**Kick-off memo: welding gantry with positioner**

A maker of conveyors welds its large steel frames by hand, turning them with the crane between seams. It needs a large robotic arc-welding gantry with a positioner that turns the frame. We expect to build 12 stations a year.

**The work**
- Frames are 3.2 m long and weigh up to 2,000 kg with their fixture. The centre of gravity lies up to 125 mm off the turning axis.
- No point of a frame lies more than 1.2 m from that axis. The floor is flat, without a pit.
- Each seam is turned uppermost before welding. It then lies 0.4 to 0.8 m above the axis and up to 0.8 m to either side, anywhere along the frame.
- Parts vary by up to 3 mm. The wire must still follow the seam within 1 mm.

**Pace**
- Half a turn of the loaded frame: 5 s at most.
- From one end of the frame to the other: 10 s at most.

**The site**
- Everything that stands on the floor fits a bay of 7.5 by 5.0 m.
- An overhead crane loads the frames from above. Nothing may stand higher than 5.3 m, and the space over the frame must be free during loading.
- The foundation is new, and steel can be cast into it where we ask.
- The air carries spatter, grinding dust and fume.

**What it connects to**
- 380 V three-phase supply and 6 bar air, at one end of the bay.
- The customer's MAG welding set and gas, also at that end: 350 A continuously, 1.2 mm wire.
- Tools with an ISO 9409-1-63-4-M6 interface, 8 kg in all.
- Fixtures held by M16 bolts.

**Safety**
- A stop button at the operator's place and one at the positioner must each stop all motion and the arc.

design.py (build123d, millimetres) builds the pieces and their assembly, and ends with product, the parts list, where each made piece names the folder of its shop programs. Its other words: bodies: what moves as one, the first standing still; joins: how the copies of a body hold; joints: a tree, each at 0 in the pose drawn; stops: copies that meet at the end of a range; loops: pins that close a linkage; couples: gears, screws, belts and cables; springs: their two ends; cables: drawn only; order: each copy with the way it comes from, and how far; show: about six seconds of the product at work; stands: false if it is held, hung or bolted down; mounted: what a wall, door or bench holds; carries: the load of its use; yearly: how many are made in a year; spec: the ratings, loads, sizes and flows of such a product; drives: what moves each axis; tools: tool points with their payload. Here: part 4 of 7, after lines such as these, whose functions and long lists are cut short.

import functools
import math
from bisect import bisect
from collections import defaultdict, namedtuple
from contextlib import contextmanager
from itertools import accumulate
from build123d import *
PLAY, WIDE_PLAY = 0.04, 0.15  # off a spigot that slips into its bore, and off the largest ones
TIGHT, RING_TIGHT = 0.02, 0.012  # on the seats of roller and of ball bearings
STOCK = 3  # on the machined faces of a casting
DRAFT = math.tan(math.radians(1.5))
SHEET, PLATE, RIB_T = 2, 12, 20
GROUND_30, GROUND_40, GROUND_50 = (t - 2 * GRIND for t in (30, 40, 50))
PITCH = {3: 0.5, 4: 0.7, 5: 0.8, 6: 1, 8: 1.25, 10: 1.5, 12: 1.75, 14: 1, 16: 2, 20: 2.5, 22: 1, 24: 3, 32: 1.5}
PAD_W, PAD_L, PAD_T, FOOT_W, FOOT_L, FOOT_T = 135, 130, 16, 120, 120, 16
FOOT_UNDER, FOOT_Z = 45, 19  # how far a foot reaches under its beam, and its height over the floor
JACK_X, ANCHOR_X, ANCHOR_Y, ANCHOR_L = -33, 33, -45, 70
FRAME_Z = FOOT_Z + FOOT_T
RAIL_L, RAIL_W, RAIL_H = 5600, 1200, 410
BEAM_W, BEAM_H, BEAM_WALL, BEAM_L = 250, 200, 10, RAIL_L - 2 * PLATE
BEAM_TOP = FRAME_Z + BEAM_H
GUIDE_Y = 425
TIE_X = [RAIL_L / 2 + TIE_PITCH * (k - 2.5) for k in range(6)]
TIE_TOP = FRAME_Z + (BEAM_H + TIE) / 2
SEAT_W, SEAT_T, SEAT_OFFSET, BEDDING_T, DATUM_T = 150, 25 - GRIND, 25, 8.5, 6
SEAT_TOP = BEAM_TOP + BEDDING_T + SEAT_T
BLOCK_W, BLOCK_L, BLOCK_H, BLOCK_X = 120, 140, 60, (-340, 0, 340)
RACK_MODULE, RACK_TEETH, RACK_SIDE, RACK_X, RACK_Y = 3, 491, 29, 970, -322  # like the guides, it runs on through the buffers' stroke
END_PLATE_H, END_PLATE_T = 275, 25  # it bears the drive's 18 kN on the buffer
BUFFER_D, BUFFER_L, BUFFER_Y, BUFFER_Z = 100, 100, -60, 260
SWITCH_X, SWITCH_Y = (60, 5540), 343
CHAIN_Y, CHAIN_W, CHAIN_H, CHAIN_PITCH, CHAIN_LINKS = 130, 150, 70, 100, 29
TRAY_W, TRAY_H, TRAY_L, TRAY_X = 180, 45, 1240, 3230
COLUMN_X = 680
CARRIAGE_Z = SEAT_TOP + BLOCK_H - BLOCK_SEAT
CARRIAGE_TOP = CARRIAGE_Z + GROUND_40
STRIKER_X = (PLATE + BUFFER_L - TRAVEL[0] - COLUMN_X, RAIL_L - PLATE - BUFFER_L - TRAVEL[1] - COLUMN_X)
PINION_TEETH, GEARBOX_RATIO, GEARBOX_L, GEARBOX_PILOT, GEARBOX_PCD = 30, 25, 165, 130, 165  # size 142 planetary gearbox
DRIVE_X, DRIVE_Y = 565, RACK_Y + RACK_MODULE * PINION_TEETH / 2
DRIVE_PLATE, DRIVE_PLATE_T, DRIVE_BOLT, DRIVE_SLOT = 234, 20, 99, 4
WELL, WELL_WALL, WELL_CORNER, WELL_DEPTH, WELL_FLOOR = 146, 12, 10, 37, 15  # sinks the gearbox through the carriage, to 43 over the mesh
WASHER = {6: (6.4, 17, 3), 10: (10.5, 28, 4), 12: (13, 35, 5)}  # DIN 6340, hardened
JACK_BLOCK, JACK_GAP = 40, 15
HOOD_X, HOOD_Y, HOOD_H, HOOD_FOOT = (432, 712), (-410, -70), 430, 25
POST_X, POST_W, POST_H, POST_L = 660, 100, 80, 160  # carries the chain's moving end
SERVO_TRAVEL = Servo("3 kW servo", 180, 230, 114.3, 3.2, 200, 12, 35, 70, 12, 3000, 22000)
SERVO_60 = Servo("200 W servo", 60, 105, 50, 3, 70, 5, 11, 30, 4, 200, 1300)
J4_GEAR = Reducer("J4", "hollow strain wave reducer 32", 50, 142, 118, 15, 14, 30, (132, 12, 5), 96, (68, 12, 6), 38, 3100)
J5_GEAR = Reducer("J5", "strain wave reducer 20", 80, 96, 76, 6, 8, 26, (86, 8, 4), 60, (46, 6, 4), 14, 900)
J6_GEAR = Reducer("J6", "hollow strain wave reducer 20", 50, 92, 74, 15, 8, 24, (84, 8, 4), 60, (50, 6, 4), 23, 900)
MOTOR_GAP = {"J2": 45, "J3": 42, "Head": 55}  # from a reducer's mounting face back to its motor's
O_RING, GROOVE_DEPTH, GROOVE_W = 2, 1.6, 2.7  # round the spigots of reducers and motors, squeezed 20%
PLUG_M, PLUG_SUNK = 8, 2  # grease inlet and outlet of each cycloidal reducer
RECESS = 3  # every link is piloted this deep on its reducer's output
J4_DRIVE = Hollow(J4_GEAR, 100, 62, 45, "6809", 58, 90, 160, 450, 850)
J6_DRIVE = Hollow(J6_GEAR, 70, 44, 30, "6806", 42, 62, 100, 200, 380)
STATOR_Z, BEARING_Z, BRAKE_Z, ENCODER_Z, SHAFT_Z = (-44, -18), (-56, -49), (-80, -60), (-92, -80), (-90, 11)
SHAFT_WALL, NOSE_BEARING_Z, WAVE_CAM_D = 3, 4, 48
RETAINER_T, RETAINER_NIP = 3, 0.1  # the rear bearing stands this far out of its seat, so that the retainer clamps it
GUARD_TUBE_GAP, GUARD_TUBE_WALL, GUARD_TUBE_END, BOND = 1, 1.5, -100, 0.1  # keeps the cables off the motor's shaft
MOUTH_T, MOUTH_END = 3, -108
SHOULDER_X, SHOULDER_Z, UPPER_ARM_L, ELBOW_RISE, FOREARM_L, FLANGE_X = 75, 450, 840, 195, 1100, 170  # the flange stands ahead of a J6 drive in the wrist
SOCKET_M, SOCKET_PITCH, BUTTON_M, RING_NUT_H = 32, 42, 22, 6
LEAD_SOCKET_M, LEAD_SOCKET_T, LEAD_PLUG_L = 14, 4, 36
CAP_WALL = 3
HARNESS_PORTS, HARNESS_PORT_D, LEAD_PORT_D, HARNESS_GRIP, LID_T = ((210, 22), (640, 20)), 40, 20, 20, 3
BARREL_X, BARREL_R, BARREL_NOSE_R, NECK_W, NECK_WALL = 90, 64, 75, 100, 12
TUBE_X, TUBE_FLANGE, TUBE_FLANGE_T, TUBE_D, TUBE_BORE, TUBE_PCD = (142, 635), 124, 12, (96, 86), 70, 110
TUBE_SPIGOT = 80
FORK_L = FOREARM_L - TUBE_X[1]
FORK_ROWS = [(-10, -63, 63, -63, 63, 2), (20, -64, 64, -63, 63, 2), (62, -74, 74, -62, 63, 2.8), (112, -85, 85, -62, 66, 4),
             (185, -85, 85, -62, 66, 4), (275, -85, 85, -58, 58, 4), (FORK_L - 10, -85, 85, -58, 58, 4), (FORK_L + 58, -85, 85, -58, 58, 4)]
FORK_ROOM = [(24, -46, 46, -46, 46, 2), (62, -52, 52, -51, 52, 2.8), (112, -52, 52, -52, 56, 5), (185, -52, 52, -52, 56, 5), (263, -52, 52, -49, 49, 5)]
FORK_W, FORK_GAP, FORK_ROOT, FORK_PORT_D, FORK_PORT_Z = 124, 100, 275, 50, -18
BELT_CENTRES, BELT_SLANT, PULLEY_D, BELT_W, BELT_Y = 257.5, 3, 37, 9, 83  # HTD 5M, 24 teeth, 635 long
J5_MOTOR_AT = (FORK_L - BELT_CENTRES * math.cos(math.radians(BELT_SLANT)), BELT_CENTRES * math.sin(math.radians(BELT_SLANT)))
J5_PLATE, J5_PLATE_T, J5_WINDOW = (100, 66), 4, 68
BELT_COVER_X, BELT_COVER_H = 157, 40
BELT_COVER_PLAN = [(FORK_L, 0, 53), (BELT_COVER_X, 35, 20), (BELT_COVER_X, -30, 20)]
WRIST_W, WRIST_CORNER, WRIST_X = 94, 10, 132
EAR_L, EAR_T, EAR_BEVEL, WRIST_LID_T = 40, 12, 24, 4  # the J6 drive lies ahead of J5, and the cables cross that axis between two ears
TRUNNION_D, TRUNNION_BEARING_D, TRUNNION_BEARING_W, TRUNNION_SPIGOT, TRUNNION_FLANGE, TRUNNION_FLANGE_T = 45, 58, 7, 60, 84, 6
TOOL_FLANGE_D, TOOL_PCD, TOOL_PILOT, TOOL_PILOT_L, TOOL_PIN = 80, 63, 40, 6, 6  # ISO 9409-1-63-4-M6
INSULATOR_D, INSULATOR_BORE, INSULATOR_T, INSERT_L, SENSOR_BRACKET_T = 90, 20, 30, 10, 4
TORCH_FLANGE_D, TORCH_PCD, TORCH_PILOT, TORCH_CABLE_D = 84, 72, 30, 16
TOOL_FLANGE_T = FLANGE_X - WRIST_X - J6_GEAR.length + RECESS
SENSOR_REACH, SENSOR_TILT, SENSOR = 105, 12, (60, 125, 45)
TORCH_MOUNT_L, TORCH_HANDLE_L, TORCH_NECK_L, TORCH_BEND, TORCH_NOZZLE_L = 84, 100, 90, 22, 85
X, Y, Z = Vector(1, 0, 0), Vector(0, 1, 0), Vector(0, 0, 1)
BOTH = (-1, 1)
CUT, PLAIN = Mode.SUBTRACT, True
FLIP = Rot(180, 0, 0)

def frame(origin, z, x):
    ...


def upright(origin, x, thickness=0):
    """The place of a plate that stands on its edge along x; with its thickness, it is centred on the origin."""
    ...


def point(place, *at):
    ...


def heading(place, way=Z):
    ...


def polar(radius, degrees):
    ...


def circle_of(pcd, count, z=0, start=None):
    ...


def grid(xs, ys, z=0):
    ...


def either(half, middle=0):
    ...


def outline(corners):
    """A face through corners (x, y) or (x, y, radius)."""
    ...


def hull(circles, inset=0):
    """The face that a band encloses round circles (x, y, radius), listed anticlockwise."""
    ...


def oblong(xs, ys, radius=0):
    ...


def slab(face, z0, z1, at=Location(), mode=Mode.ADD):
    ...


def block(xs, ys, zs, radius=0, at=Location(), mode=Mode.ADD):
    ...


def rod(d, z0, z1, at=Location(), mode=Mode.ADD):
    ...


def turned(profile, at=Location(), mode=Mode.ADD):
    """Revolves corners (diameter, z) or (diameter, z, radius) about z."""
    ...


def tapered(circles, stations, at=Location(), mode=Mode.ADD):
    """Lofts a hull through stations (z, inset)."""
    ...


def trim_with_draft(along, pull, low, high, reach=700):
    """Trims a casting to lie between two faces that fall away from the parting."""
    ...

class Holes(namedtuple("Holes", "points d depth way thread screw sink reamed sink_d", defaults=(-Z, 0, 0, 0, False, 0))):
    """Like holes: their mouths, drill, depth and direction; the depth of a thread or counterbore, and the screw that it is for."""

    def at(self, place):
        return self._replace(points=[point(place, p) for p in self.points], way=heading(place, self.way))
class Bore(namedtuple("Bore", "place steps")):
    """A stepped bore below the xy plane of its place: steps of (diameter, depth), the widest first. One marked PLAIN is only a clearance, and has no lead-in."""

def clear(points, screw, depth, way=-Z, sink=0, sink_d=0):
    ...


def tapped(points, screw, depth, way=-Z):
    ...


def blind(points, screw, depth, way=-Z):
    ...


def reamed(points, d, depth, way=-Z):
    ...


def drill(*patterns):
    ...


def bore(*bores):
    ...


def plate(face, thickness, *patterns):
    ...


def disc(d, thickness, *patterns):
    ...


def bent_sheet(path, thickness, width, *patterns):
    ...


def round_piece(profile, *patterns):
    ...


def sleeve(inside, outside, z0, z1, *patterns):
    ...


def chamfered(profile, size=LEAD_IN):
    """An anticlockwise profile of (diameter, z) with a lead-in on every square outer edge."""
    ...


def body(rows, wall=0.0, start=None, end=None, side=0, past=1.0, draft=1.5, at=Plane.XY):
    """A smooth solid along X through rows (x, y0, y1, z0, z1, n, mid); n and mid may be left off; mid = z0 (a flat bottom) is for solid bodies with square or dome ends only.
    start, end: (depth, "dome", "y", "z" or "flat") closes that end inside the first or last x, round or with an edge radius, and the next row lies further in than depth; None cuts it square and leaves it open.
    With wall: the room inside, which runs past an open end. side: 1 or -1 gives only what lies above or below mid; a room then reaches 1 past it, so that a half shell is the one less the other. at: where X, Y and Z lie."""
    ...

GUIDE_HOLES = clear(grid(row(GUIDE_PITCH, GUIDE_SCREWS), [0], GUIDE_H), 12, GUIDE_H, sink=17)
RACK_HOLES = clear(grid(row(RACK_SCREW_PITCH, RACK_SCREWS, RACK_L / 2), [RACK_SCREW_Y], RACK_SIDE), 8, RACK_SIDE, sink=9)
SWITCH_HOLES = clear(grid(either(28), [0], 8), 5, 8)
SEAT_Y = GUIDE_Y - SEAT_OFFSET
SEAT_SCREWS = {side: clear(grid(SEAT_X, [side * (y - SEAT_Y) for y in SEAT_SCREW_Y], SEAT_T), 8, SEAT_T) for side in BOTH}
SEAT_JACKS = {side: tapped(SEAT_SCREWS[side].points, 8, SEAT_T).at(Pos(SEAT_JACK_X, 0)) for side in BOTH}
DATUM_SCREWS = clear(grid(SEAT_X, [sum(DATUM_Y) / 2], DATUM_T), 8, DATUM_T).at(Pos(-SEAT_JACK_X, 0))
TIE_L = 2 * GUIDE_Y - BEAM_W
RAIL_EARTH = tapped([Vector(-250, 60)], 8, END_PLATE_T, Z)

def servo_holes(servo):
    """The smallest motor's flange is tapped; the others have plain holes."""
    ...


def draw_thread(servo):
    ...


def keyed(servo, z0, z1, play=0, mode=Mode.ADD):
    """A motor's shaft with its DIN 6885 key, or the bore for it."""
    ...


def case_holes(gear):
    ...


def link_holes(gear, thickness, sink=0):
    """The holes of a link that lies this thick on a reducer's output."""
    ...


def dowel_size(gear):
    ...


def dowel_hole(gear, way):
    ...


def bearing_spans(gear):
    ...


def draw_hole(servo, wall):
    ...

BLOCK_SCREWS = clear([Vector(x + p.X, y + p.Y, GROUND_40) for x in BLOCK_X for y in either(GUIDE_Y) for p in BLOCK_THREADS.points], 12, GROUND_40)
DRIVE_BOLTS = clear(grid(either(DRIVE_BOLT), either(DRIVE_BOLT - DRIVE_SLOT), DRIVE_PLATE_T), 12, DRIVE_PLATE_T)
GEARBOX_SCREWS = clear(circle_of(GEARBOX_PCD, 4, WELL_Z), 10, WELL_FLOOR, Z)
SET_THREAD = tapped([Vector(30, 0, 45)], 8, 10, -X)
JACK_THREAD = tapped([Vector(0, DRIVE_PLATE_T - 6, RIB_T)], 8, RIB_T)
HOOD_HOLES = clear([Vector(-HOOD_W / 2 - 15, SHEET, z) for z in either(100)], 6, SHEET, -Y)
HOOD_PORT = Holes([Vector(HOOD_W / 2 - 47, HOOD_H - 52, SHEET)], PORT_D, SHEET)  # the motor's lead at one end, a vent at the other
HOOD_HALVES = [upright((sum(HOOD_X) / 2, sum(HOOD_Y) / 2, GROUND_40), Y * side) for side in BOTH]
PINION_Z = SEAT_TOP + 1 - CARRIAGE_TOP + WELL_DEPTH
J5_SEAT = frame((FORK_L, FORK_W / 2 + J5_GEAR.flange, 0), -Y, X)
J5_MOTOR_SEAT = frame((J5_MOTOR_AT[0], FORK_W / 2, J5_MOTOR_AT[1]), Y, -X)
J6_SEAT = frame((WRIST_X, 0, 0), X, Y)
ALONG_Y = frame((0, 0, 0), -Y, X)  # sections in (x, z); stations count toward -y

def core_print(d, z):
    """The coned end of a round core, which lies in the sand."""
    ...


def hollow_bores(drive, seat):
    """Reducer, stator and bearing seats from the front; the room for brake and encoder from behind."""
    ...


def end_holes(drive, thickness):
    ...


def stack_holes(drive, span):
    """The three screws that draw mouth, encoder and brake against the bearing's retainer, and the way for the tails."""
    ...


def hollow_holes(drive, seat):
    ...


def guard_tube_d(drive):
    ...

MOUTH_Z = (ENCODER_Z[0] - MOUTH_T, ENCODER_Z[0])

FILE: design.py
def mouth_profile(drive):
    """A bell mouth that leads the cables over the end of the guard tube."""
    tube, step = guard_tube_d(drive), GUARD_TUBE_END - 1
    throat = tube - 2 * GUARD_TUBE_WALL
    return chamfered([(throat, step), (throat, step - 1), (throat + 1.5, step - 4), (throat + 4, MOUTH_END + 1), (throat + 7, MOUTH_END), (tube + 8, MOUTH_END),
                      (tube + 8, MOUTH_Z[0]), (drive.brake, MOUTH_Z[0]), (drive.brake, MOUTH_Z[1]), (tube + 0.4, MOUTH_Z[1]), (tube + 0.4, step)])


def make_j4_cable_mouth():
    return round_piece(mouth_profile(J4_DRIVE), *stack_holes(J4_DRIVE, MOUTH_Z))


def make_j6_cable_mouth():
    return round_piece(mouth_profile(J6_DRIVE), *stack_holes(J6_DRIVE, MOUTH_Z))


def retainer_threads(drive):
    return tapped(stack_holes(drive, (0, RETAINER_T))[0].points, 3, RETAINER_T, Z)


def bearing_retainer(drive):
    return disc(drive.stator - 5, RETAINER_T, retainer_threads(drive), stack_holes(drive, (0, RETAINER_T))[1],
                Holes([Vector(0, 0, RETAINER_T)], drive.bearing_d - 3, RETAINER_T))


def make_j4_bearing_retainer():
    return bearing_retainer(J4_DRIVE)


def make_j6_bearing_retainer():
    return bearing_retainer(J6_DRIVE)


def stack_ring(drive, span, room):
    """The fixed part of a brake or encoder, with a room at its front for the part that turns."""
    profile = [(drive.shaft + 2, span[0]), (drive.brake, span[0]), (drive.brake, span[1]), (drive.brake - 17, span[1]), (drive.brake - 17, span[1] - room),
               (drive.shaft + 2, span[1] - room)]
    return round_piece(profile, *stack_holes(drive, span))


def make_stator(drive):
    return sleeve(drive.rotor + 0.8, drive.stator - PLAY, *STATOR_Z)


def make_magnet_rotor(drive):
    return sleeve(drive.shaft + 2, drive.rotor, STATOR_Z[0] + 2, STATOR_Z[1] - 2)


def make_inner_race(drive):
    return sleeve(drive.shaft, drive.shaft + 3.8, 0, BEARING_Z[1] - BEARING_Z[0])


def make_outer_race(drive):
    return sleeve(drive.shaft + 3.8 + PLAY, drive.bearing_d, 0, BEARING_Z[1] - BEARING_Z[0])


def make_wave_generator(drive):
    return sleeve(drive.shaft + 1, drive.bearing_d - PLAY, -drive.gear.spigot, NOSE_BEARING_Z - 1)


def make_brake(drive):
    return stack_ring(drive, BRAKE_Z, 12.3)


def make_brake_disc(drive):
    return sleeve(drive.shaft - 1, drive.brake - 19, BRAKE_Z[1] - 12, BRAKE_Z[1] - 2)


def make_encoder(drive):
    return stack_ring(drive, ENCODER_Z, 9)


def make_encoder_ring(drive):
    low, high = ENCODER_Z[1] - 8, ENCODER_Z[1]
    return round_piece([(drive.shaft - 2, low), (drive.brake - 19, low), (drive.brake - 19, low + 3), (drive.shaft + 1, low + 3), (drive.shaft + 1, high),
                        (drive.shaft - 2, high)])


# ================================================================ arm: forearm and wrist
COUPLING_Z = (J4_GEAR.length - RECESS, TUBE_X[0] - BARREL_X)
COUPLING_FLOOR, COUPLING_BORE = COUPLING_Z[1] - RECESS - 1, guard_tube_d(J4_DRIVE) + BOND
COUPLING_PROFILE = chamfered([(COUPLING_BORE, J4_GEAR.length), (J4_GEAR.out_d, J4_GEAR.length), (J4_GEAR.out_d, COUPLING_Z[0]),
                              (TUBE_FLANGE, COUPLING_Z[0]), (TUBE_FLANGE, COUPLING_Z[1]),
                              (TUBE_SPIGOT, COUPLING_Z[1]), (TUBE_SPIGOT, COUPLING_FLOOR), (COUPLING_BORE, COUPLING_FLOOR)])
TUBE_PIN, TUBE_PIN_L, TUBE_PIN_AT = 6, 20, Vector(TUBE_PCD / 2, 0)  # one dowel clocks each end of the tube
COUPLING_HOLES = [link_holes(J4_GEAR, COUPLING_FLOOR - J4_GEAR.length, sink=6.5), dowel_hole(J4_GEAR, Z),
                  tapped(circle_of(TUBE_PCD, 8, COUPLING_Z[1]), 6, COUPLING_Z[1] - COUPLING_Z[0]),
                  reamed([TUBE_PIN_AT + Z * COUPLING_Z[1]], TUBE_PIN, TUBE_PIN_L / 2)]
TUBE_L = TUBE_X[1] - TUBE_X[0]
TUBE_WAIST = [(TUBE_D[0], TUBE_FLANGE_T, 1.5), (TUBE_D[1], TUBE_L - TUBE_FLANGE_T, 1.5)]
TUBE_PROFILE = chamfered([(TUBE_BORE, -RECESS), (TUBE_SPIGOT - PLAY, -RECESS), (TUBE_SPIGOT - PLAY, 0), (TUBE_FLANGE, 0), (TUBE_FLANGE, TUBE_L),
                          (TUBE_SPIGOT - PLAY, TUBE_L), (TUBE_SPIGOT - PLAY, TUBE_L + RECESS), (TUBE_BORE, TUBE_L + RECESS)])
TUBE_HOLES = [clear(circle_of(TUBE_PCD, 8, TUBE_FLANGE_T), 6, TUBE_FLANGE_T), clear(circle_of(TUBE_PCD, 8, TUBE_L - TUBE_FLANGE_T), 6, TUBE_FLANGE_T, Z)]
TUBE_PIN_HOLES = [reamed([TUBE_PIN_AT], TUBE_PIN, TUBE_FLANGE_T, Z), reamed([TUBE_PIN_AT + Z * TUBE_L], TUBE_PIN, TUBE_FLANGE_T)]
CHEEK = (FORK_W - FORK_GAP) / 2
IDLE_SEAT = frame((FORK_L, -FORK_W / 2, 0), -Y, X)
BELT_SIDE = Pos(0, FORK_W / 2, 0) * ALONG_Y
J5_PLATE_SCREWS = clear(grid(either(J5_PLATE[0] / 2 - 8), either(20), J5_PLATE_T), 4, J5_PLATE_T)
J5_MOTOR_SCREWS = clear(circle_of(SERVO_60.pcd, 4, J5_PLATE_T), 5, J5_PLATE_T)
BELT_COVER_HOLES = clear([Vector(x, z, -BELT_COVER_H) for x, zs in ((BELT_COVER_X - 9, (-28, 32)), (FORK_L - 65, (-43, 44))) for z in zs],
                         4, BELT_COVER_H, Z, BELT_COVER_H - 8)
TRUNNION_HOLES = clear(circle_of((TRUNNION_FLANGE + TRUNNION_SPIGOT) / 2, 6, TRUNNION_FLANGE_T), 4, TRUNNION_FLANGE_T)
FORK_BORES = [Bore(frame((0, 0, 0), -X, Y), [(TUBE_SPIGOT, 30)]), Bore(frame((FORK_L, FORK_W / 2, 0), Y, X), [(J5_GEAR.pilot, CHEEK + 1)]),
              Bore(IDLE_SEAT, [(TRUNNION_SPIGOT, CHEEK + 1)])]
FORK_END_HOLES = blind(circle_of(TUBE_PCD, 8), 6, 15).at(FORK_BORES[0].place)
FORK_BELT_HOLES = tapped([Vector(p.X, FORK_W / 2, p.Z) for holes in (case_holes(J5_GEAR).at(J5_SEAT), J5_PLATE_SCREWS.at(J5_MOTOR_SEAT),
                                                                     BELT_COVER_HOLES.at(BELT_SIDE)) for p in holes.points], 4, CHEEK + 2, -Y)
FORK_PORT = Holes([Vector(FORK_ROOT + 1, 0, FORK_PORT_Z)], FORK_PORT_D, 16, -X)
FORK_CAP_HOLES = tapped([p - Z * TRUNNION_FLANGE_T for p in TRUNNION_HOLES.points], 4, CHEEK).at(IDLE_SEAT)
FORK_PIN = reamed([TUBE_PIN_AT], TUBE_PIN, TUBE_PIN_L / 2).at(FORK_BORES[0].place)
FORK_SOCKET = tapped([Vector(115, FORK_W / 2, 0)], LEAD_SOCKET_M, CHEEK, -Y)  # for the seam sensor


def make_forearm_coupling():
    return round_piece(COUPLING_PROFILE, *COUPLING_HOLES)


def make_forearm_tube():
    with BuildPart() as tube:
        turned(TUBE_PROFILE)
        turned([(TUBE_FLANGE + 2, TUBE_WAIST[0][1]), *TUBE_WAIST, (TUBE_FLANGE + 2, TUBE_WAIST[1][1])], mode=CUT)
        drill(*TUBE_HOLES, *TUBE_PIN_HOLES)
    return tube.part


@functools.cache
def fork_casting():
    half, high = FORK_GAP / 2 - 20, 80
    gap = [(FORK_L + 100, half, 20), (FORK_ROOT + 20, half, 20), (FORK_ROOT + 20, -half, 20), (FORK_L + 100, -half, 20)]
    with BuildPart() as casting:
        add(body([(*r, 0) for r in FORK_ROWS], end=(58, "y")))
        trim_with_draft(Y, Z, *either(FORK_W / 2 + STOCK + 1))
        trim_with_draft(X, Z, -STOCK - 2, 2 * FORK_L)
        tapered(gap, [(-high, -high * DRAFT), (0, 0), (high, -high * DRAFT)], mode=CUT)
    return casting.part


@functools.cache
def fork_room():
    with BuildPart() as room:
        add(body([(*r, 0) for r in FORK_ROOM]))
        turned([(0, -40), (TUBE_SPIGOT - 2 * STOCK, -40), *core_print(TUBE_SPIGOT - 2 * STOCK, 60)], FORK_BORES[0].place)
        turned([(0, 0), (28, 0), *core_print(28, FORK_W / 2 + 40)], frame((J5_MOTOR_AT[0], 0, 0), Y, X))
    return room.part


def make_wrist_fork():
    with BuildPart() as fork:
        add(fork_casting())
        add(fork_room(), mode=CUT)
        block((0, 2 * FORK_L), either(FORK_W / 2), either(100), mode=Mode.INTERSECT)
        block(either(J5_WINDOW / 2), either(J5_WINDOW / 2 - 2), (-22, 0), 7, J5_MOTOR_SEAT, CUT)
        bore(*FORK_BORES)
        drill(FORK_END_HOLES, FORK_BELT_HOLES, FORK_CAP_HOLES, FORK_PORT, FORK_PIN, FORK_SOCKET)
    return fork.part


def make_j5_motor_plate():
    with BuildPart() as piece:
        with BuildSketch():
            RectangleRounded(*J5_PLATE, 5)
            Circle(SERVO_60.pilot / 2 + 0.15, mode=CUT)
            with Locations(*[(p.X, p.Y) for p in J5_PLATE_SCREWS.points]):  # slots to tension the belt
                SlotCenterToCenter(3, J5_PLATE_SCREWS.d, mode=CUT)
        extrude(amount=J5_PLATE_T)
        drill(J5_MOTOR_SCREWS)
    return piece.part


def pulley(z):
    """A flanged pulley whose belt begins at z."""
    low, high = z - 0.5, z + BELT_W + 0.5
    turned([(0, low - 1), (PULLEY_D + 6, low - 1), (PULLEY_D + 6, low), (PULLEY_D, low), (PULLEY_D, high), (PULLEY_D + 6, high),
            (PULLEY_D + 6, high + 1.5), (0, high + 1.5)])


def make_motor_pulley():
    with BuildPart() as wheel:  # drawn without teeth and in one with its end washer
        pulley(BELT_Y - FORK_W / 2)
        keyed(SERVO_60, 0, SERVO_60.shaft_l, mode=CUT)
        drill(draw_hole(SERVO_60, 2))
    return wheel.part


def make_j5_input():
    with BuildPart() as shaft:  # wave generator with a shaft end like the motor's
        rod(J5_GEAR.bore - PLAY, -12, BELT_Y - FORK_W / 2 - 1.5)
        rod(WAVE_CAM_D - PLAY, 1, J5_GEAR.flange + J5_GEAR.spigot)
        keyed(SERVO_60, 1, SERVO_60.shaft_l, PLAY)
        drill(draw_thread(SERVO_60))
    return shaft.part

def make_belt():
    wheels = [(FORK_L, 0, PULLEY_D / 2), (*J5_MOTOR_AT, PULLEY_D / 2)]
    with BuildPart() as belt:
        slab(hull(wheels, -2.5), -BELT_Y - BELT_W, -BELT_Y, ALONG_Y)
        slab(hull(wheels), -BELT_Y - BELT_W, -BELT_Y, ALONG_Y, CUT)
    return belt.part


def make_belt_cover():
    with BuildPart() as cover:
        tapered(BELT_COVER_PLAN, [(0, 0), (14 - BELT_COVER_H, 1), (5 - BELT_COVER_H, 5), (-BELT_COVER_H, 10)])
        with BuildPart(mode=CUT):
            tapered(BELT_COVER_PLAN, [(0, CAP_WALL), (15 - BELT_COVER_H, 1 + CAP_WALL), (7 - BELT_COVER_H, 4.5 + CAP_WALL), (CAP_WALL - BELT_COVER_H, 12)])
            for p in BELT_COVER_HOLES.points:
                rod(17, -BELT_COVER_H, 0, Pos(p.X, p.Y), CUT)
        drill(BELT_COVER_HOLES)
    return cover.part


J5_IN_WRIST = Pos(-FORK_L, 0, 0) * J5_SEAT
WRIST_BACK, EAR_GAP = WRIST_X - J6_DRIVE.length, WRIST_W - 2 * EAR_T
TRUNNION_SHOULDER = (WRIST_W - FORK_W) / 2
TRUNNION_END = TRUNNION_SHOULDER - TRUNNION_BEARING_W
TRUNNION_PROFILE = chamfered([(0, 0), (TRUNNION_D - 9, 0), (TRUNNION_D - 9, TRUNNION_END), (TRUNNION_D + RING_TIGHT, TRUNNION_END),
                              (TRUNNION_D + RING_TIGHT, TRUNNION_SHOULDER), (TRUNNION_D + 3, TRUNNION_SHOULDER), (TRUNNION_D + 3, -CHEEK / 2),
                              (TRUNNION_SPIGOT - PLAY, -CHEEK / 2), (TRUNNION_SPIGOT - PLAY, 0), (TRUNNION_FLANGE, 0), (TRUNNION_FLANGE, TRUNNION_FLANGE_T),
                              (0, TRUNNION_FLANGE_T)], 0.3)
WRIST_SIDE_BORES = [Bore(frame((0, WRIST_W / 2, 0), Y, X), [(J5_GEAR.out_d, RECESS)]),
                    Bore(frame((0, -WRIST_W / 2, 0), -Y, X), [(TRUNNION_BEARING_D - RING_TIGHT, TRUNNION_BEARING_W), (TRUNNION_BEARING_D - 3, EAR_T + 1, PLAIN)])]
# The screws of J5's output are driven through the bores of the trunnion, before that goes in.
WRIST_DRIVE_HOLES = [link_holes(J5_GEAR, EAR_T - RECESS).at(J5_IN_WRIST), dowel_hole(J5_GEAR, Z).at(J5_IN_WRIST)]
WRIST_SOCKET = tapped([Vector(25, 0, WRIST_LID_T)], LEAD_SOCKET_M, WRIST_LID_T)


def make_wrist_housing():
    half = WRIST_W / 2
    with BuildPart() as housing:
        block(either(half), either(half), (-WRIST_X - EAR_L, 0), WRIST_CORNER, J6_SEAT)
        block((-EAR_L, WRIST_BACK), either(EAR_GAP / 2), either(WRIST_W), mode=CUT)
        for side in BOTH:
            slab(outline([(-EAR_L - 1, side * (half - EAR_BEVEL - 1)), (EAR_BEVEL - EAR_L + 1, side * (half + 1)), (-EAR_L - 1, side * (half + 1))]),
                 *either(WRIST_W), ALONG_Y, CUT)
        bore(*hollow_bores(J6_DRIVE, J6_SEAT), *WRIST_SIDE_BORES)
        drill(*hollow_holes(J6_DRIVE, J6_SEAT), *WRIST_DRIVE_HOLES)
    return housing.part


def make_wrist_lid():
    return plate(oblong(either(EAR_GAP / 2 - 0.3), either(WRIST_W / 2), 2), WRIST_LID_T, end_holes(J6_DRIVE, WRIST_LID_T), WRIST_SOCKET,
                 Holes([Vector(0, 0, WRIST_LID_T)], guard_tube_d(J6_DRIVE) + 8.5, WRIST_LID_T))


def make_trunnion():
    return round_piece(TRUNNION_PROFILE, TRUNNION_HOLES)


# ================================================================ tool flange, torch and seam sensor
TOOL_Z, TOOL_BORE, TOOL_PIN_AT = FLANGE_X - WRIST_X, guard_tube_d(J6_DRIVE) + BOND, Vector(-TOOL_PCD / 2, 0)
TOOL_FLANGE_PROFILE = chamfered([(TOOL_BORE, J6_GEAR.length), (J6_GEAR.out_d, J6_GEAR.length), (J6_GEAR.out_d, TOOL_Z - TOOL_FLANGE_T),
                                 (TOOL_FLANGE_D, TOOL_Z - TOOL_FLANGE_T), (TOOL_FLANGE_D, TOOL_Z), (TOOL_PILOT, TOOL_Z),
                                 (TOOL_PILOT, TOOL_Z - TOOL_PILOT_L), (TOOL_BORE, TOOL_Z - TOOL_PILOT_L)])
TOOL_FLANGE_HOLES = [link_holes(J6_GEAR, TOOL_FLANGE_T - RECESS, sink=5), blind(circle_of(TOOL_PCD, 4, TOOL_Z), 6, 9),
                     reamed([TOOL_PIN_AT + Z * TOOL_Z], TOOL_PIN, 10)]
TOOL_FLANGE_PIN = dowel_hole(J6_GEAR, Z)
# The sensor's bracket lies on the earthed flange. One set of screws holds the insulator over it and another the torch to the insulator,
# so that no metal bridges it. Each face has a pilot and a dowel.
TORCH_PIN_AT = Vector(*polar(TORCH_PCD / 2, 20))
INSULATOR_HOLES = [clear(circle_of(TOOL_PCD, 4, INSULATOR_T), 6, INSULATOR_T, sink=19, sink_d=WASHER[6][1] + 1),
                   blind(circle_of(TORCH_PCD, 4, INSULATOR_T, 0), 8, INSERT_L + 2 * PITCH[8]), reamed([TORCH_PIN_AT + Z * INSULATOR_T], 5, 8)]
INSULATOR_PIN = reamed([TOOL_PIN_AT], TOOL_PIN, 7, Z)
INSULATOR_PROFILE = chamfered([(INSULATOR_BORE, -SENSOR_BRACKET_T - 5), (TOOL_PILOT - PLAY, -SENSOR_BRACKET_T - 5), (TOOL_PILOT - PLAY, 0), (INSULATOR_D, 0),
                               (INSULATOR_D, INSULATOR_T), (TORCH_PILOT, INSULATOR_T), (TORCH_PILOT, INSULATOR_T - RECESS - 1),
                               (INSULATOR_BORE, INSULATOR_T - RECESS - 1)])
TORCH_HOLES = clear(circle_of(TORCH_PCD, 4, 8, 0), 5, 8)
BRACKET_FACE = frame((0, SENSOR_BRACKET_T, 0), Y, X)
BRACKET_PIN = reamed([TOOL_PIN_AT], TOOL_PIN, SENSOR_BRACKET_T).at(BRACKET_FACE)
SENSOR_PATH = [(-TOOL_FLANGE_D / 2, 0), (SENSOR_REACH, 0), tuple(Vector(SENSOR_REACH, 0) + Vector(*polar(90, 90 + SENSOR_TILT)))[:2]]
SENSOR_PLACE = frame(Vector(SENSOR_REACH, 0) + Vector(*polar(50, 90 + SENSOR_TILT)), Vector(*polar(1, SENSOR_TILT)), -Z)
SENSOR_THREADS = tapped(grid(either(18), either(25)), 4, 10, Z)
SENSOR_SCREWS = clear([p - Z * SENSOR_BRACKET_T for p in SENSOR_THREADS.points], 4, SENSOR_BRACKET_T, Z).at(SENSOR_PLACE)
NOZZLE = Pos(0, 0, TORCH_MOUNT_L + TORCH_HANDLE_L + TORCH_NECK_L) * Rot(-TORCH_BEND, 0, 0)


def make_tool_flange():
    return round_piece(TOOL_FLANGE_PROFILE, *TOOL_FLANGE_HOLES, TOOL_FLANGE_PIN)


def make_sensor_bracket():
    return bent_sheet(SENSOR_PATH, SENSOR_BRACKET_T, TOOL_FLANGE_D, SENSOR_SCREWS, BRACKET_PIN, clear(circle_of(TOOL_PCD, 4), 6, SENSOR_BRACKET_T).at(BRACKET_FACE),
                      Holes([Vector(0, 0, 0)], TOOL_PILOT + 0.2, SENSOR_BRACKET_T).at(BRACKET_FACE))


def make_torch_insulator():
    return round_piece(INSULATOR_PROFILE, *INSULATOR_HOLES, INSULATOR_PIN)


def make_seam_sensor():
    with BuildPart() as sensor:
        block(either(SENSOR[0] / 2), either(SENSOR[1] / 2), (0, SENSOR[2]), 5)
        rod(26, 0, 8, frame((0, SENSOR[1] / 2, SENSOR[2] / 2), Y, X))  # lens hood
        drill(SENSOR_THREADS)
    return sensor.part


def make_torch_mount():
    socket = TORCH_CABLE_D + 0.2  # the cable's end pins are no thicker than it, so it is drawn out forward through both guard tubes
    return round_piece([(0, 20), (socket, 20), (socket, -RECESS), (TORCH_PILOT - PLAY, -RECESS), (TORCH_PILOT - PLAY, 0), (TORCH_FLANGE_D, 0), (TORCH_FLANGE_D, 8),
                        (60, 8), (60, 40), (56, 42), (56, 48), (60, 50), (60, TORCH_MOUNT_L - 15), (48, TORCH_MOUNT_L), (0, TORCH_MOUNT_L)],
                       TORCH_HOLES, reamed([TORCH_PIN_AT], 5, TORCH_HOLES.depth, Z))


def make_torch_handle():
    start, end = TORCH_MOUNT_L, TORCH_MOUNT_L + TORCH_HANDLE_L
    return round_piece([(0, start), (44, start), (44, end - 45), (32, end - 25), (36, end - 22), (36, end, 3), (0, end)])


def make_torch_neck():
    start = TORCH_MOUNT_L + TORCH_HANDLE_L
    with BuildPart() as neck:
        with BuildLine():
            FilletPolyline((0, 0, start), NOZZLE.position, point(NOZZLE, 0, 0, 25), radius=80)
        with BuildSketch(Plane.XY.offset(start)):
            Circle(10)
        sweep()
        turned([(0, 25), (26, 25), (26, TORCH_NOZZLE_L - 20), (18, TORCH_NOZZLE_L), (1.2, TORCH_NOZZLE_L), (1.2, TORCH_NOZZLE_L + 15),
                (0, TORCH_NOZZLE_L + 15)], NOZZLE)
    return neck.part


# ================================================================ standard parts
# Cap screws are of class 12.9, hexagon bolts of 8.8. Every screw on a link, a drive or a faceplate is set with thread locker.
CAP_HEAD = {3: (5.5, 2.5), 4: (7, 3), 5: (8.5, 4), 6: (10, 5), 8: (13, 6), 10: (16, 8), 12: (18, 10), 16: (24, 14), 20: (30, 17)}  # diameter, key
BUTTON_HEAD = {3: (5.7, 2), 4: (7.6, 2.5), 5: (9.5, 3), 6: (10.5, 4)}
HEX_HEAD = {8: (13, 5.3), 12: (18, 7.5), 16: (24, 10), 20: (30, 12.5), 24: (36, 15)}  # across flats, height
NUT_H = {8: 6.8, 16: 14.8}


def hexagon(across_flats):
    return outline([polar(across_flats / math.sqrt(3), 60 * k) for k in range(6)])


def make_cap_screw(m, length):
    d, key = CAP_HEAD[m]
    with BuildPart() as screw:
        turned([(0, -length), (m, -length), (m, 0), (d, 0), (d, 0.9 * m), (d - 0.2 * m, m), (0, m)])
        slab(hexagon(key), 0.45 * m, m, mode=CUT)
    return screw.part


def make_button_screw(m, length):
    d, key = BUTTON_HEAD[m]
    with BuildPart() as screw:
        turned([(0, -length), (m, -length), (m, 0), (d, 0), (d, 0.1 * m), (0.8 * d, 0.35 * m), (0.5 * d, 0.55 * m), (0, 0.55 * m)])
        slab(hexagon(key), 0.15 * m, m, mode=CUT)
    return screw.part


def make_hex_bolt(m, length):
    with BuildPart() as bolt:
        rod(m, -length, 0)
        slab(hexagon(HEX_HEAD[m][0]), 0, HEX_HEAD[m][1])
    return bolt.part


def make_set_screw(m, length):
    with BuildPart() as screw:
        rod(m, -length, 0)
        slab(hexagon(m / 2), -0.4 * m, 0, mode=CUT)
    return screw.part


def make_anchor_stud():
    with BuildPart() as stud:
        rod(16, -ANCHOR_L, 0)
    return stud.part


def make_nut(m):
    return plate(hexagon(HEX_HEAD[m][0]), NUT_H[m], tapped([Vector(0, 0, NUT_H[m])], m, NUT_H[m]))


def make_washer(m):
    return sleeve(*WASHER[m][:2], 0, WASHER[m][2])


def make_ring_nut(m):
    return sleeve(m, m + 6, -RING_NUT_H, 0)


def make_dowel(d, length):
    return round_piece(chamfered([(0, 0), (d, 0), (d, length), (0, length)], d / 10))


# ================================================================ where every copy goes, in the order of assembly
places, bodies, joins, order = defaultdict(list), defaultdict(list, ground=[]), [], [[]]
screws = {}


def copy_of(piece, place, on):
    places[piece].append(place)
    bodies[on].append(f"{piece}-{len(places[piece])}")
    return bodies[on][-1]


def step(names, come, travel):
    order[-1].append({"put": names, "from": come, "travel": travel} if any("put" in s for s in order[-1]) else {"put": names})
    return names


def join(kind, names, others):
    joins.extend([a, b, kind] for a in names for b in others)


def put(piece, spots, on="ground", come=Z, travel=100, **held):
    """Puts copies of a piece on a body in one step, and joins each as named: weld=[...], press=[...]."""
    names = step([copy_of(piece, spot, on) for spot in (spots if isinstance(spots, list) else [spots])], come, travel)
    for kind, others in held.items():
        join(kind, names, others)
    return names


def put_unit(parts, come=Z, travel=100):
    return step([copy_of(*part) for part in parts], come, travel)


@contextmanager
def group(name, come=Z, travel=200):
    order.append([])
    yield
    order[-2].append({"group": name, "steps": order.pop()})
    step(["@" + name], come, travel)


def screw(kind, m, length):
    name = f"{kind} M{m}x{length}"
    screws[name] = {"bought": f"{dict(Cap='ISO4762', Button='ISO7380', Hex='ISO4017', Set='ISO4026')[kind.split()[0]]} M{m}x{length}",
                    "finish": "blackened steel"}
    return name


def fasten(holes, length, at, on="ground", kind="Cap screw", travel=5):
    patterns = [holes.at(place) for place in (at if isinstance(at, list) else [at])]
    spots = [Plane(p + h.way * h.sink, z_dir=-h.way).location for h in patterns for p in h.points]
    return put(screw(kind, holes.screw, length), spots, on, -patterns[0].way, length + holes.sink + travel)


def fasten_on_washers(holes, length, at, on="ground"):
    """Screws in slots, in wide holes or on plastics."""
    seats = holes.at(at)
    put(f"Washer M{holes.screw}", [Plane(p + seats.way * seats.sink, z_dir=-seats.way).location for p in seats.points], on, -seats.way, seats.sink + 20)
    fasten(holes.at(Pos(-holes.way * WASHER[holes.screw][2])), length, at, on)


def set_mesh(jack, on="ground"):
    """The locked screw that pushes a pinion into mesh."""
    with group(f"mesh screw {len(places['Nut M8']) + 1}", heading(jack), 50):
        put(screw("Hex bolt", 8, 45), jack * Pos(0, JACK_THREAD.points[0].Y, 45 - JACK_GAP), on)
        put("Nut M8", jack * Pos(JACK_THREAD.points[0]), on, -heading(jack))


def fasten_round(holes, length, at, on, kind="Cap screw", travel=5):
    """Screws that stand round a column or tube come in one by one, from the side."""
    for p in holes.points:
        names = fasten(holes._replace(points=[p]), length, at, on, kind)
        order[-1][-1] = {"put": names, "path": [heading(at, -holes.way) * (length + holes.sink + travel), heading(at, Vector(p.X, p.Y)) * 0.75]}


def dowel(d, length, points, at, on, into):
    """Dowels that are pressed half into the face at z of the points."""
    return put(f"Dowel {d}x{length}", [at * Pos(p - Z * length / 2) for p in points], on, heading(at), length, press=[f"{into}-1"])


def line(piece, port, on="ground"):
    """Snaps a grommet into each hole of a port, in the copy of the piece that was put last."""
    port = port.at(places[piece][-1])
    put(f"Grommet {port.d}x{port.depth}", [Plane(p, z_dir=-port.way).location for p in port.points], on, -port.way, 30, snap=[f"{piece}-{len(places[piece])}"])


def put_plugs(ports, at, on):
    for port in (port.at(at) for port in ports):
        put("Grease plug", Plane(port.points[0] + port.way * PLUG_SUNK, z_dir=-port.way).location, on, -port.way, 20)


def grip_harness(port, sunk, piece, on):
    port, name = port.at(places[piece][0]), "Harness grommet" if port.d == HARNESS_PORT_D else "Lead grommet"
    put(name, [Plane(p + port.way * sunk, z_dir=port.way).location for p in port.points], on, -port.way, 40, press=[f"{piece}-1"])


def put_sockets(holes, at, on):
    holes = holes.at(at)
    put("Lead socket", [Plane(p, z_dir=-holes.way).location for p in holes.points], on, -holes.way, 10)


def earth(hole, at, on="ground"):
    """An earth lead's lug, under a screw of its own on bare metal."""
    hole = hole.at(at)
    lug = frame(hole.points[0], -hole.way, hole.way.cross(Z))
    put("Earth lug", lug, on, -hole.way, 20)
    put(screw("Hex bolt", 8, 12), lug * Pos(0, 0, SHEET), on, -hole.way, 20)


def seal_servo(servo, at, on):
    put(f"O-ring {math.ceil(servo.pilot)}x{O_RING}", at * Pos(0, 0, GROOVE_DEPTH / 2), on, -heading(at), 220)


def put_servo(servo, at, on, rotor, travel=100):
    return put_unit([(f"{servo.name} {part}", at, rotor if part == "rotor" else on) for part in ("stator", "rotor", "brake", "encoder")],
                    -heading(at), travel)[:2]


def put_reducer(gear, at, case_on, output_on, driver, come=1, turn=0, more=()):
    """A reducer with its bearings, seal and the input that drives it, then its screws and the dowel in its output."""
    names = put_unit([(f"{gear.name} reducer output", at * Rot(0, 0, turn), output_on), driver, (f"{gear.name} reducer case", at, case_on),
                      (f"{gear.name} oil seal", at, case_on),
                      *[(f"{gear.name} main bearing", at * Pos(0, 0, z), case_on) for z, _ in bearing_spans(gear)],
                      *[(f"{gear.name} O-ring", at, case_on)] * (come > 0), *more], heading(at) * come)
    if come > 0:
        fasten(case_holes(gear), {4: 16, 5: 25, 6: 25, 8: gear.flange + 15}[gear.case[2]], at, case_on)
        dowel(*dowel_size(gear), dowel_hole(gear, Z).points, at * Rot(0, 0, turn), output_on, f"{gear.name} reducer output")
    return names[1::-1]


def put_axial_drive(gear, servo, at, case_on, output_on, rotor, turn=0):
    """A cycloidal reducer with its motor on the same axis."""
    motor = at * Pos(0, 0, -MOTOR_GAP[gear.name])
    geared = put_reducer(gear, at, case_on, output_on, (f"{gear.name} input gear", motor, rotor), turn=turn)
    seal_servo(servo, motor, case_on)
    driven = put_servo(servo, motor, case_on, rotor, 220)
    fasten(servo_holes(servo), {6: 25, 8: 30, 12: 35}[servo.screw], motor, case_on)
    fasten(draw_hole(servo, 10), {5: 20, 6: 25, 12: 40}[servo.draw], motor, rotor)
    put(f"End cap {gear.bore}", at * Pos(0, 0, gear.length), output_on, heading(at), press=geared[1:])
    return geared, driven


def put_hollow_drive(drive, at, housing, on, output_on):
    """A frameless motor on a hollow shaft, with its reducer, brake and encoder. The shaft's rear bearing is clamped, the front one floats in the output."""
    axis, rotor, out = drive.gear.name, f"{drive.gear.name} rotor", heading(at)
    seat, nose = at * Pos(0, 0, BEARING_Z[0]), at * Pos(0, 0, NOSE_BEARING_Z)
    with group(f"{axis} motor shaft", out, 130):
        shaft = put(f"{axis} shaft", at, rotor)
        magnets = put(f"{axis} magnet rotor", at, rotor, out, press=shaft)
        put(f"{axis} bearing retainer", at * Pos(0, 0, BEARING_Z[1]), on, -out)
        inner, outer = put_unit([(f"Bearing {drive.bearing} inner", seat, rotor), (f"Bearing {drive.bearing} outer", seat, on)], -out)
    stator = put(f"{axis} stator", at, on, out, glue=housing)
    geared = put_reducer(drive.gear, at, on, output_on, (f"{axis} wave generator", at, rotor),
                         more=[(f"{axis} input bearing inner", nose, rotor), (f"{axis} input bearing outer", nose, output_on)])
    hub, _ = put_unit([(f"{axis} brake disc", at, rotor), (f"{axis} brake", at, on)], -out, 130)
    ring, _ = put_unit([(f"{axis} encoder ring", at, rotor), (f"{axis} encoder", at, on)], -out, 130)
    put(f"{axis} cable mouth", at, on, -out, 130)
    fasten(stack_holes(drive, MOUTH_Z)[0], 50, at, on)
    join("press", [inner, geared[0], f"{axis} input bearing inner-1"], shaft)
    join("glue", [hub, ring], shaft)  # retaining compound
    join("press", [outer], housing)
    return geared, stator + magnets


def weld_feet(spots, rib, beam):
    for spot in spots:
        foot = put("Foot", spot * Pos(0, 0, FOOT_Z), come=heading(spot, -Y), weld=beam)
        put(rib, spot * upright((0, 0, FRAME_Z), -Y, PLATE), come=heading(spot, -Y), weld=beam + foot)


def lay_pads(spots):
    put("Floor pad", spots)
    put("Anchor stud", [spot * Pos(ANCHOR_X, ANCHOR_Y, ANCHOR_L) for spot in spots])


def level(spots):
    with group(f"jack screws {len(order[0])}", travel=60):
        put(screw("Hex bolt", 16, 50), [spot * Pos(JACK_X, ANCHOR_Y, PAD_T + 50) for spot in spots])
        put("Nut M16", [spot * Pos(JACK_X, ANCHOR_Y, FRAME_Z) for spot in spots], come=-Z)
    put("Nut M16", [spot * Pos(ANCHOR_X, ANCHOR_Y, FRAME_Z) for spot in spots], travel=45)


gearing, motors = {}, {}
CARRIAGE = Pos(COLUMN_X, 0, 0)
DRIVE = CARRIAGE * Pos(DRIVE_X, DRIVE_Y, CARRIAGE_TOP - WELL_DEPTH)


def build_rail():
    sides = [Pos(RAIL_L / 2, 0) * Rot(0, 0, turn) * Pos(-RAIL_L / 2, 0) for turn in (0, 180)]
    feet = [[side * Pos(x, -GUIDE_Y - BEAM_W / 2) for x in TIE_X] for side in sides]
    beam, middle = Pos(PLATE, -GUIDE_Y, FRAME_Z + BEAM_H / 2), FRAME_Z + BEAM_H / 2
    lay_pads(feet[0] + feet[1])
    with group("rail bed"):
        front = put("Rail beam", sides[0] * beam)
        ties = [put("Chain tie" if k == 3 else "Cross tie", frame((x, -TIE_L / 2, middle), Z, Y), weld=front)[0] for k, x in enumerate(TIE_X)]
        rear = put("Rail beam", sides[1] * beam, come=Y, weld=ties)
        for x, way in ((PLATE - END_PLATE_T, -X), (RAIL_L - PLATE, X)):
            put("Rail end plate", upright((x, 0, FRAME_Z), Y), come=way, weld=front + rear)
        weld_feet(feet[0], "Rail foot rib", front)
        weld_feet(feet[1], "Rail foot rib", rear)
        for k, under in enumerate((ties[3:5], ties[5:] + ["Chain tray-1"])):
            put("Chain tray", upright((TRAY_X + TRAY_L * (k + 0.5), CHAIN_Y, TIE_TOP), Y), weld=under)
    level(feet[0] + feet[1])
    for side, name, beam in zip(BOTH, ("Front guide seat", "Rear guide seat"), (front, rear)):
        seat = Pos(RAIL_L / 2, side * SEAT_Y, BEAM_TOP + BEDDING_T)
        with group(name.lower()):
            bar = put(name, seat)
            put(screw("Set screw", 8, 25), [seat * Pos(p.X, p.Y, 25 - BEDDING_T) for p in SEAT_JACKS[side].points], travel=45)
        bed = copy_of("Bedding", seat * (Pos(0, 0, -BEDDING_T) if side > 0 else FLIP), "ground")
        order[-1].append({"put": [bed], "in_place": "poured"})
        join("glue", [bed], bar + beam)
        fasten(SEAT_SCREWS[side], 45, seat)
    datum = Pos(RAIL_L / 2, -SEAT_Y, SEAT_TOP)
    put("Datum bar", datum)
    fasten(DATUM_SCREWS, 20, datum)
    for y in either(GUIDE_Y):  # the rear guide is set parallel to the front one with a gauge
        guide = Pos(RAIL_L / 2, y, SEAT_TOP)
        with group(f"guide {len(places['Guide']) + 1}"):
            put("Guide", guide)
            fasten(GUIDE_HOLES, 40, guide)
            put("Guide block", [CARRIAGE * Pos(x, y, SEAT_TOP) for x in BLOCK_X], "carriage", -X, 1200)
    rack = Pos(RACK_X, RACK_Y, SEAT_TOP)
    put("Rack", rack)
    fasten(RACK_HOLES, 35, rack)
    switches = [Pos(x, SWITCH_Y, SEAT_TOP) for x in SWITCH_X]
    put("Limit switch", switches)
    fasten(SWITCH_HOLES, 16, switches)
    for x, way in ((PLATE, X), (RAIL_L - PLATE, -X)):
        put("Buffer", frame((x, BUFFER_Y, BUFFER_Z), way, Y), come=way, travel=30)
    earth(RAIL_EARTH, places["Rail end plate"][0])


def build_carriage():
    on, deck = "carriage", CARRIAGE * Pos(0, 0, CARRIAGE_Z)
    with group("carriage weldment"):
        top = put("Carriage plate", deck, on)
        rib = put("Carriage rib", deck * upright((0, BUFFER_Y, 0), X, RIB_T), on, -Z, weld=top)
        put("Carriage rib", deck * upright((0, 260, 0), X, RIB_T), on, -Z, weld=top)
        put("Striker", [deck * upright((x, BUFFER_Y, 0), Y) for x in (STRIKER_X[0], STRIKER_X[1] - RIB_T)], on, -Z, weld=top + rib)
        jack = deck * upright((DRIVE_X, DRIVE_Y + DRIVE_PLATE / 2 + JACK_GAP, GROUND_40), -X)
        put("Jack block", jack, on, weld=top)
        put("Chain post", deck * frame((POST_X, CHAIN_Y - POST_L / 2, GROUND_40 + POST_H / 2), Z, Y), on, weld=top)
    fasten(BLOCK_SCREWS, 55, deck, on)
    under, motor = DRIVE * Pos(0, 0, WELL_DEPTH), DRIVE * Pos(0, 0, GEARBOX_L) * FLIP
    meshed = DRIVE * Rot(0, 0, -90 - math.degrees((COLUMN_X + DRIVE_X - RACK_X) / (DRIVE_Y - RACK_Y)))
    with group("travel drive"):
        put("Drive plate", under, on)
        gearing["travel"] = put_unit([("Gearbox input", motor, "travel rotor"), ("Gearbox output", meshed, "travel pinion"), ("Gearbox case", DRIVE, on)],
                                     travel=160)[:2]
        fasten(GEARBOX_SCREWS, 30, under, on)
        put("Travel pinion", meshed * Pos(0, 0, PINION_Z), "travel pinion", -Z, press=["Gearbox output-1"])
    fasten_on_washers(DRIVE_BOLTS, 50, under, on)
    set_mesh(jack, on)
    motors["travel"] = put_servo(SERVO_TRAVEL, motor, on, "travel rotor")
    fasten(servo_holes(SERVO_TRAVEL), 40, motor, on)
    put(screw("Set screw", 8, 8), motor * frame((0.6 * SERVO_TRAVEL.shaft - PLAY + 8, 0, SET_THREAD.points[0].Z), X, Y), "travel rotor", X, 80)
    with group("drive hood", travel=HOOD_H + 20):
        halves = put("Hood half", deck * HOOD_HALVES[0], on)
        halves = halves + put("Hood half", deck * HOOD_HALVES[1], on, -Y, weld=halves)
        put("Hood end", [deck * upright((x, sum(HOOD_Y) / 2, GROUND_40), Y) for x in (HOOD_X[1] - SHEET, HOOD_X[0])], on, -Z, HOOD_H, weld=halves)
        line("Hood end", HOOD_PORT, on)
    fasten(HOOD_HOLES, 12, [deck * half for half in HOOD_HALVES], on, "Button screw")
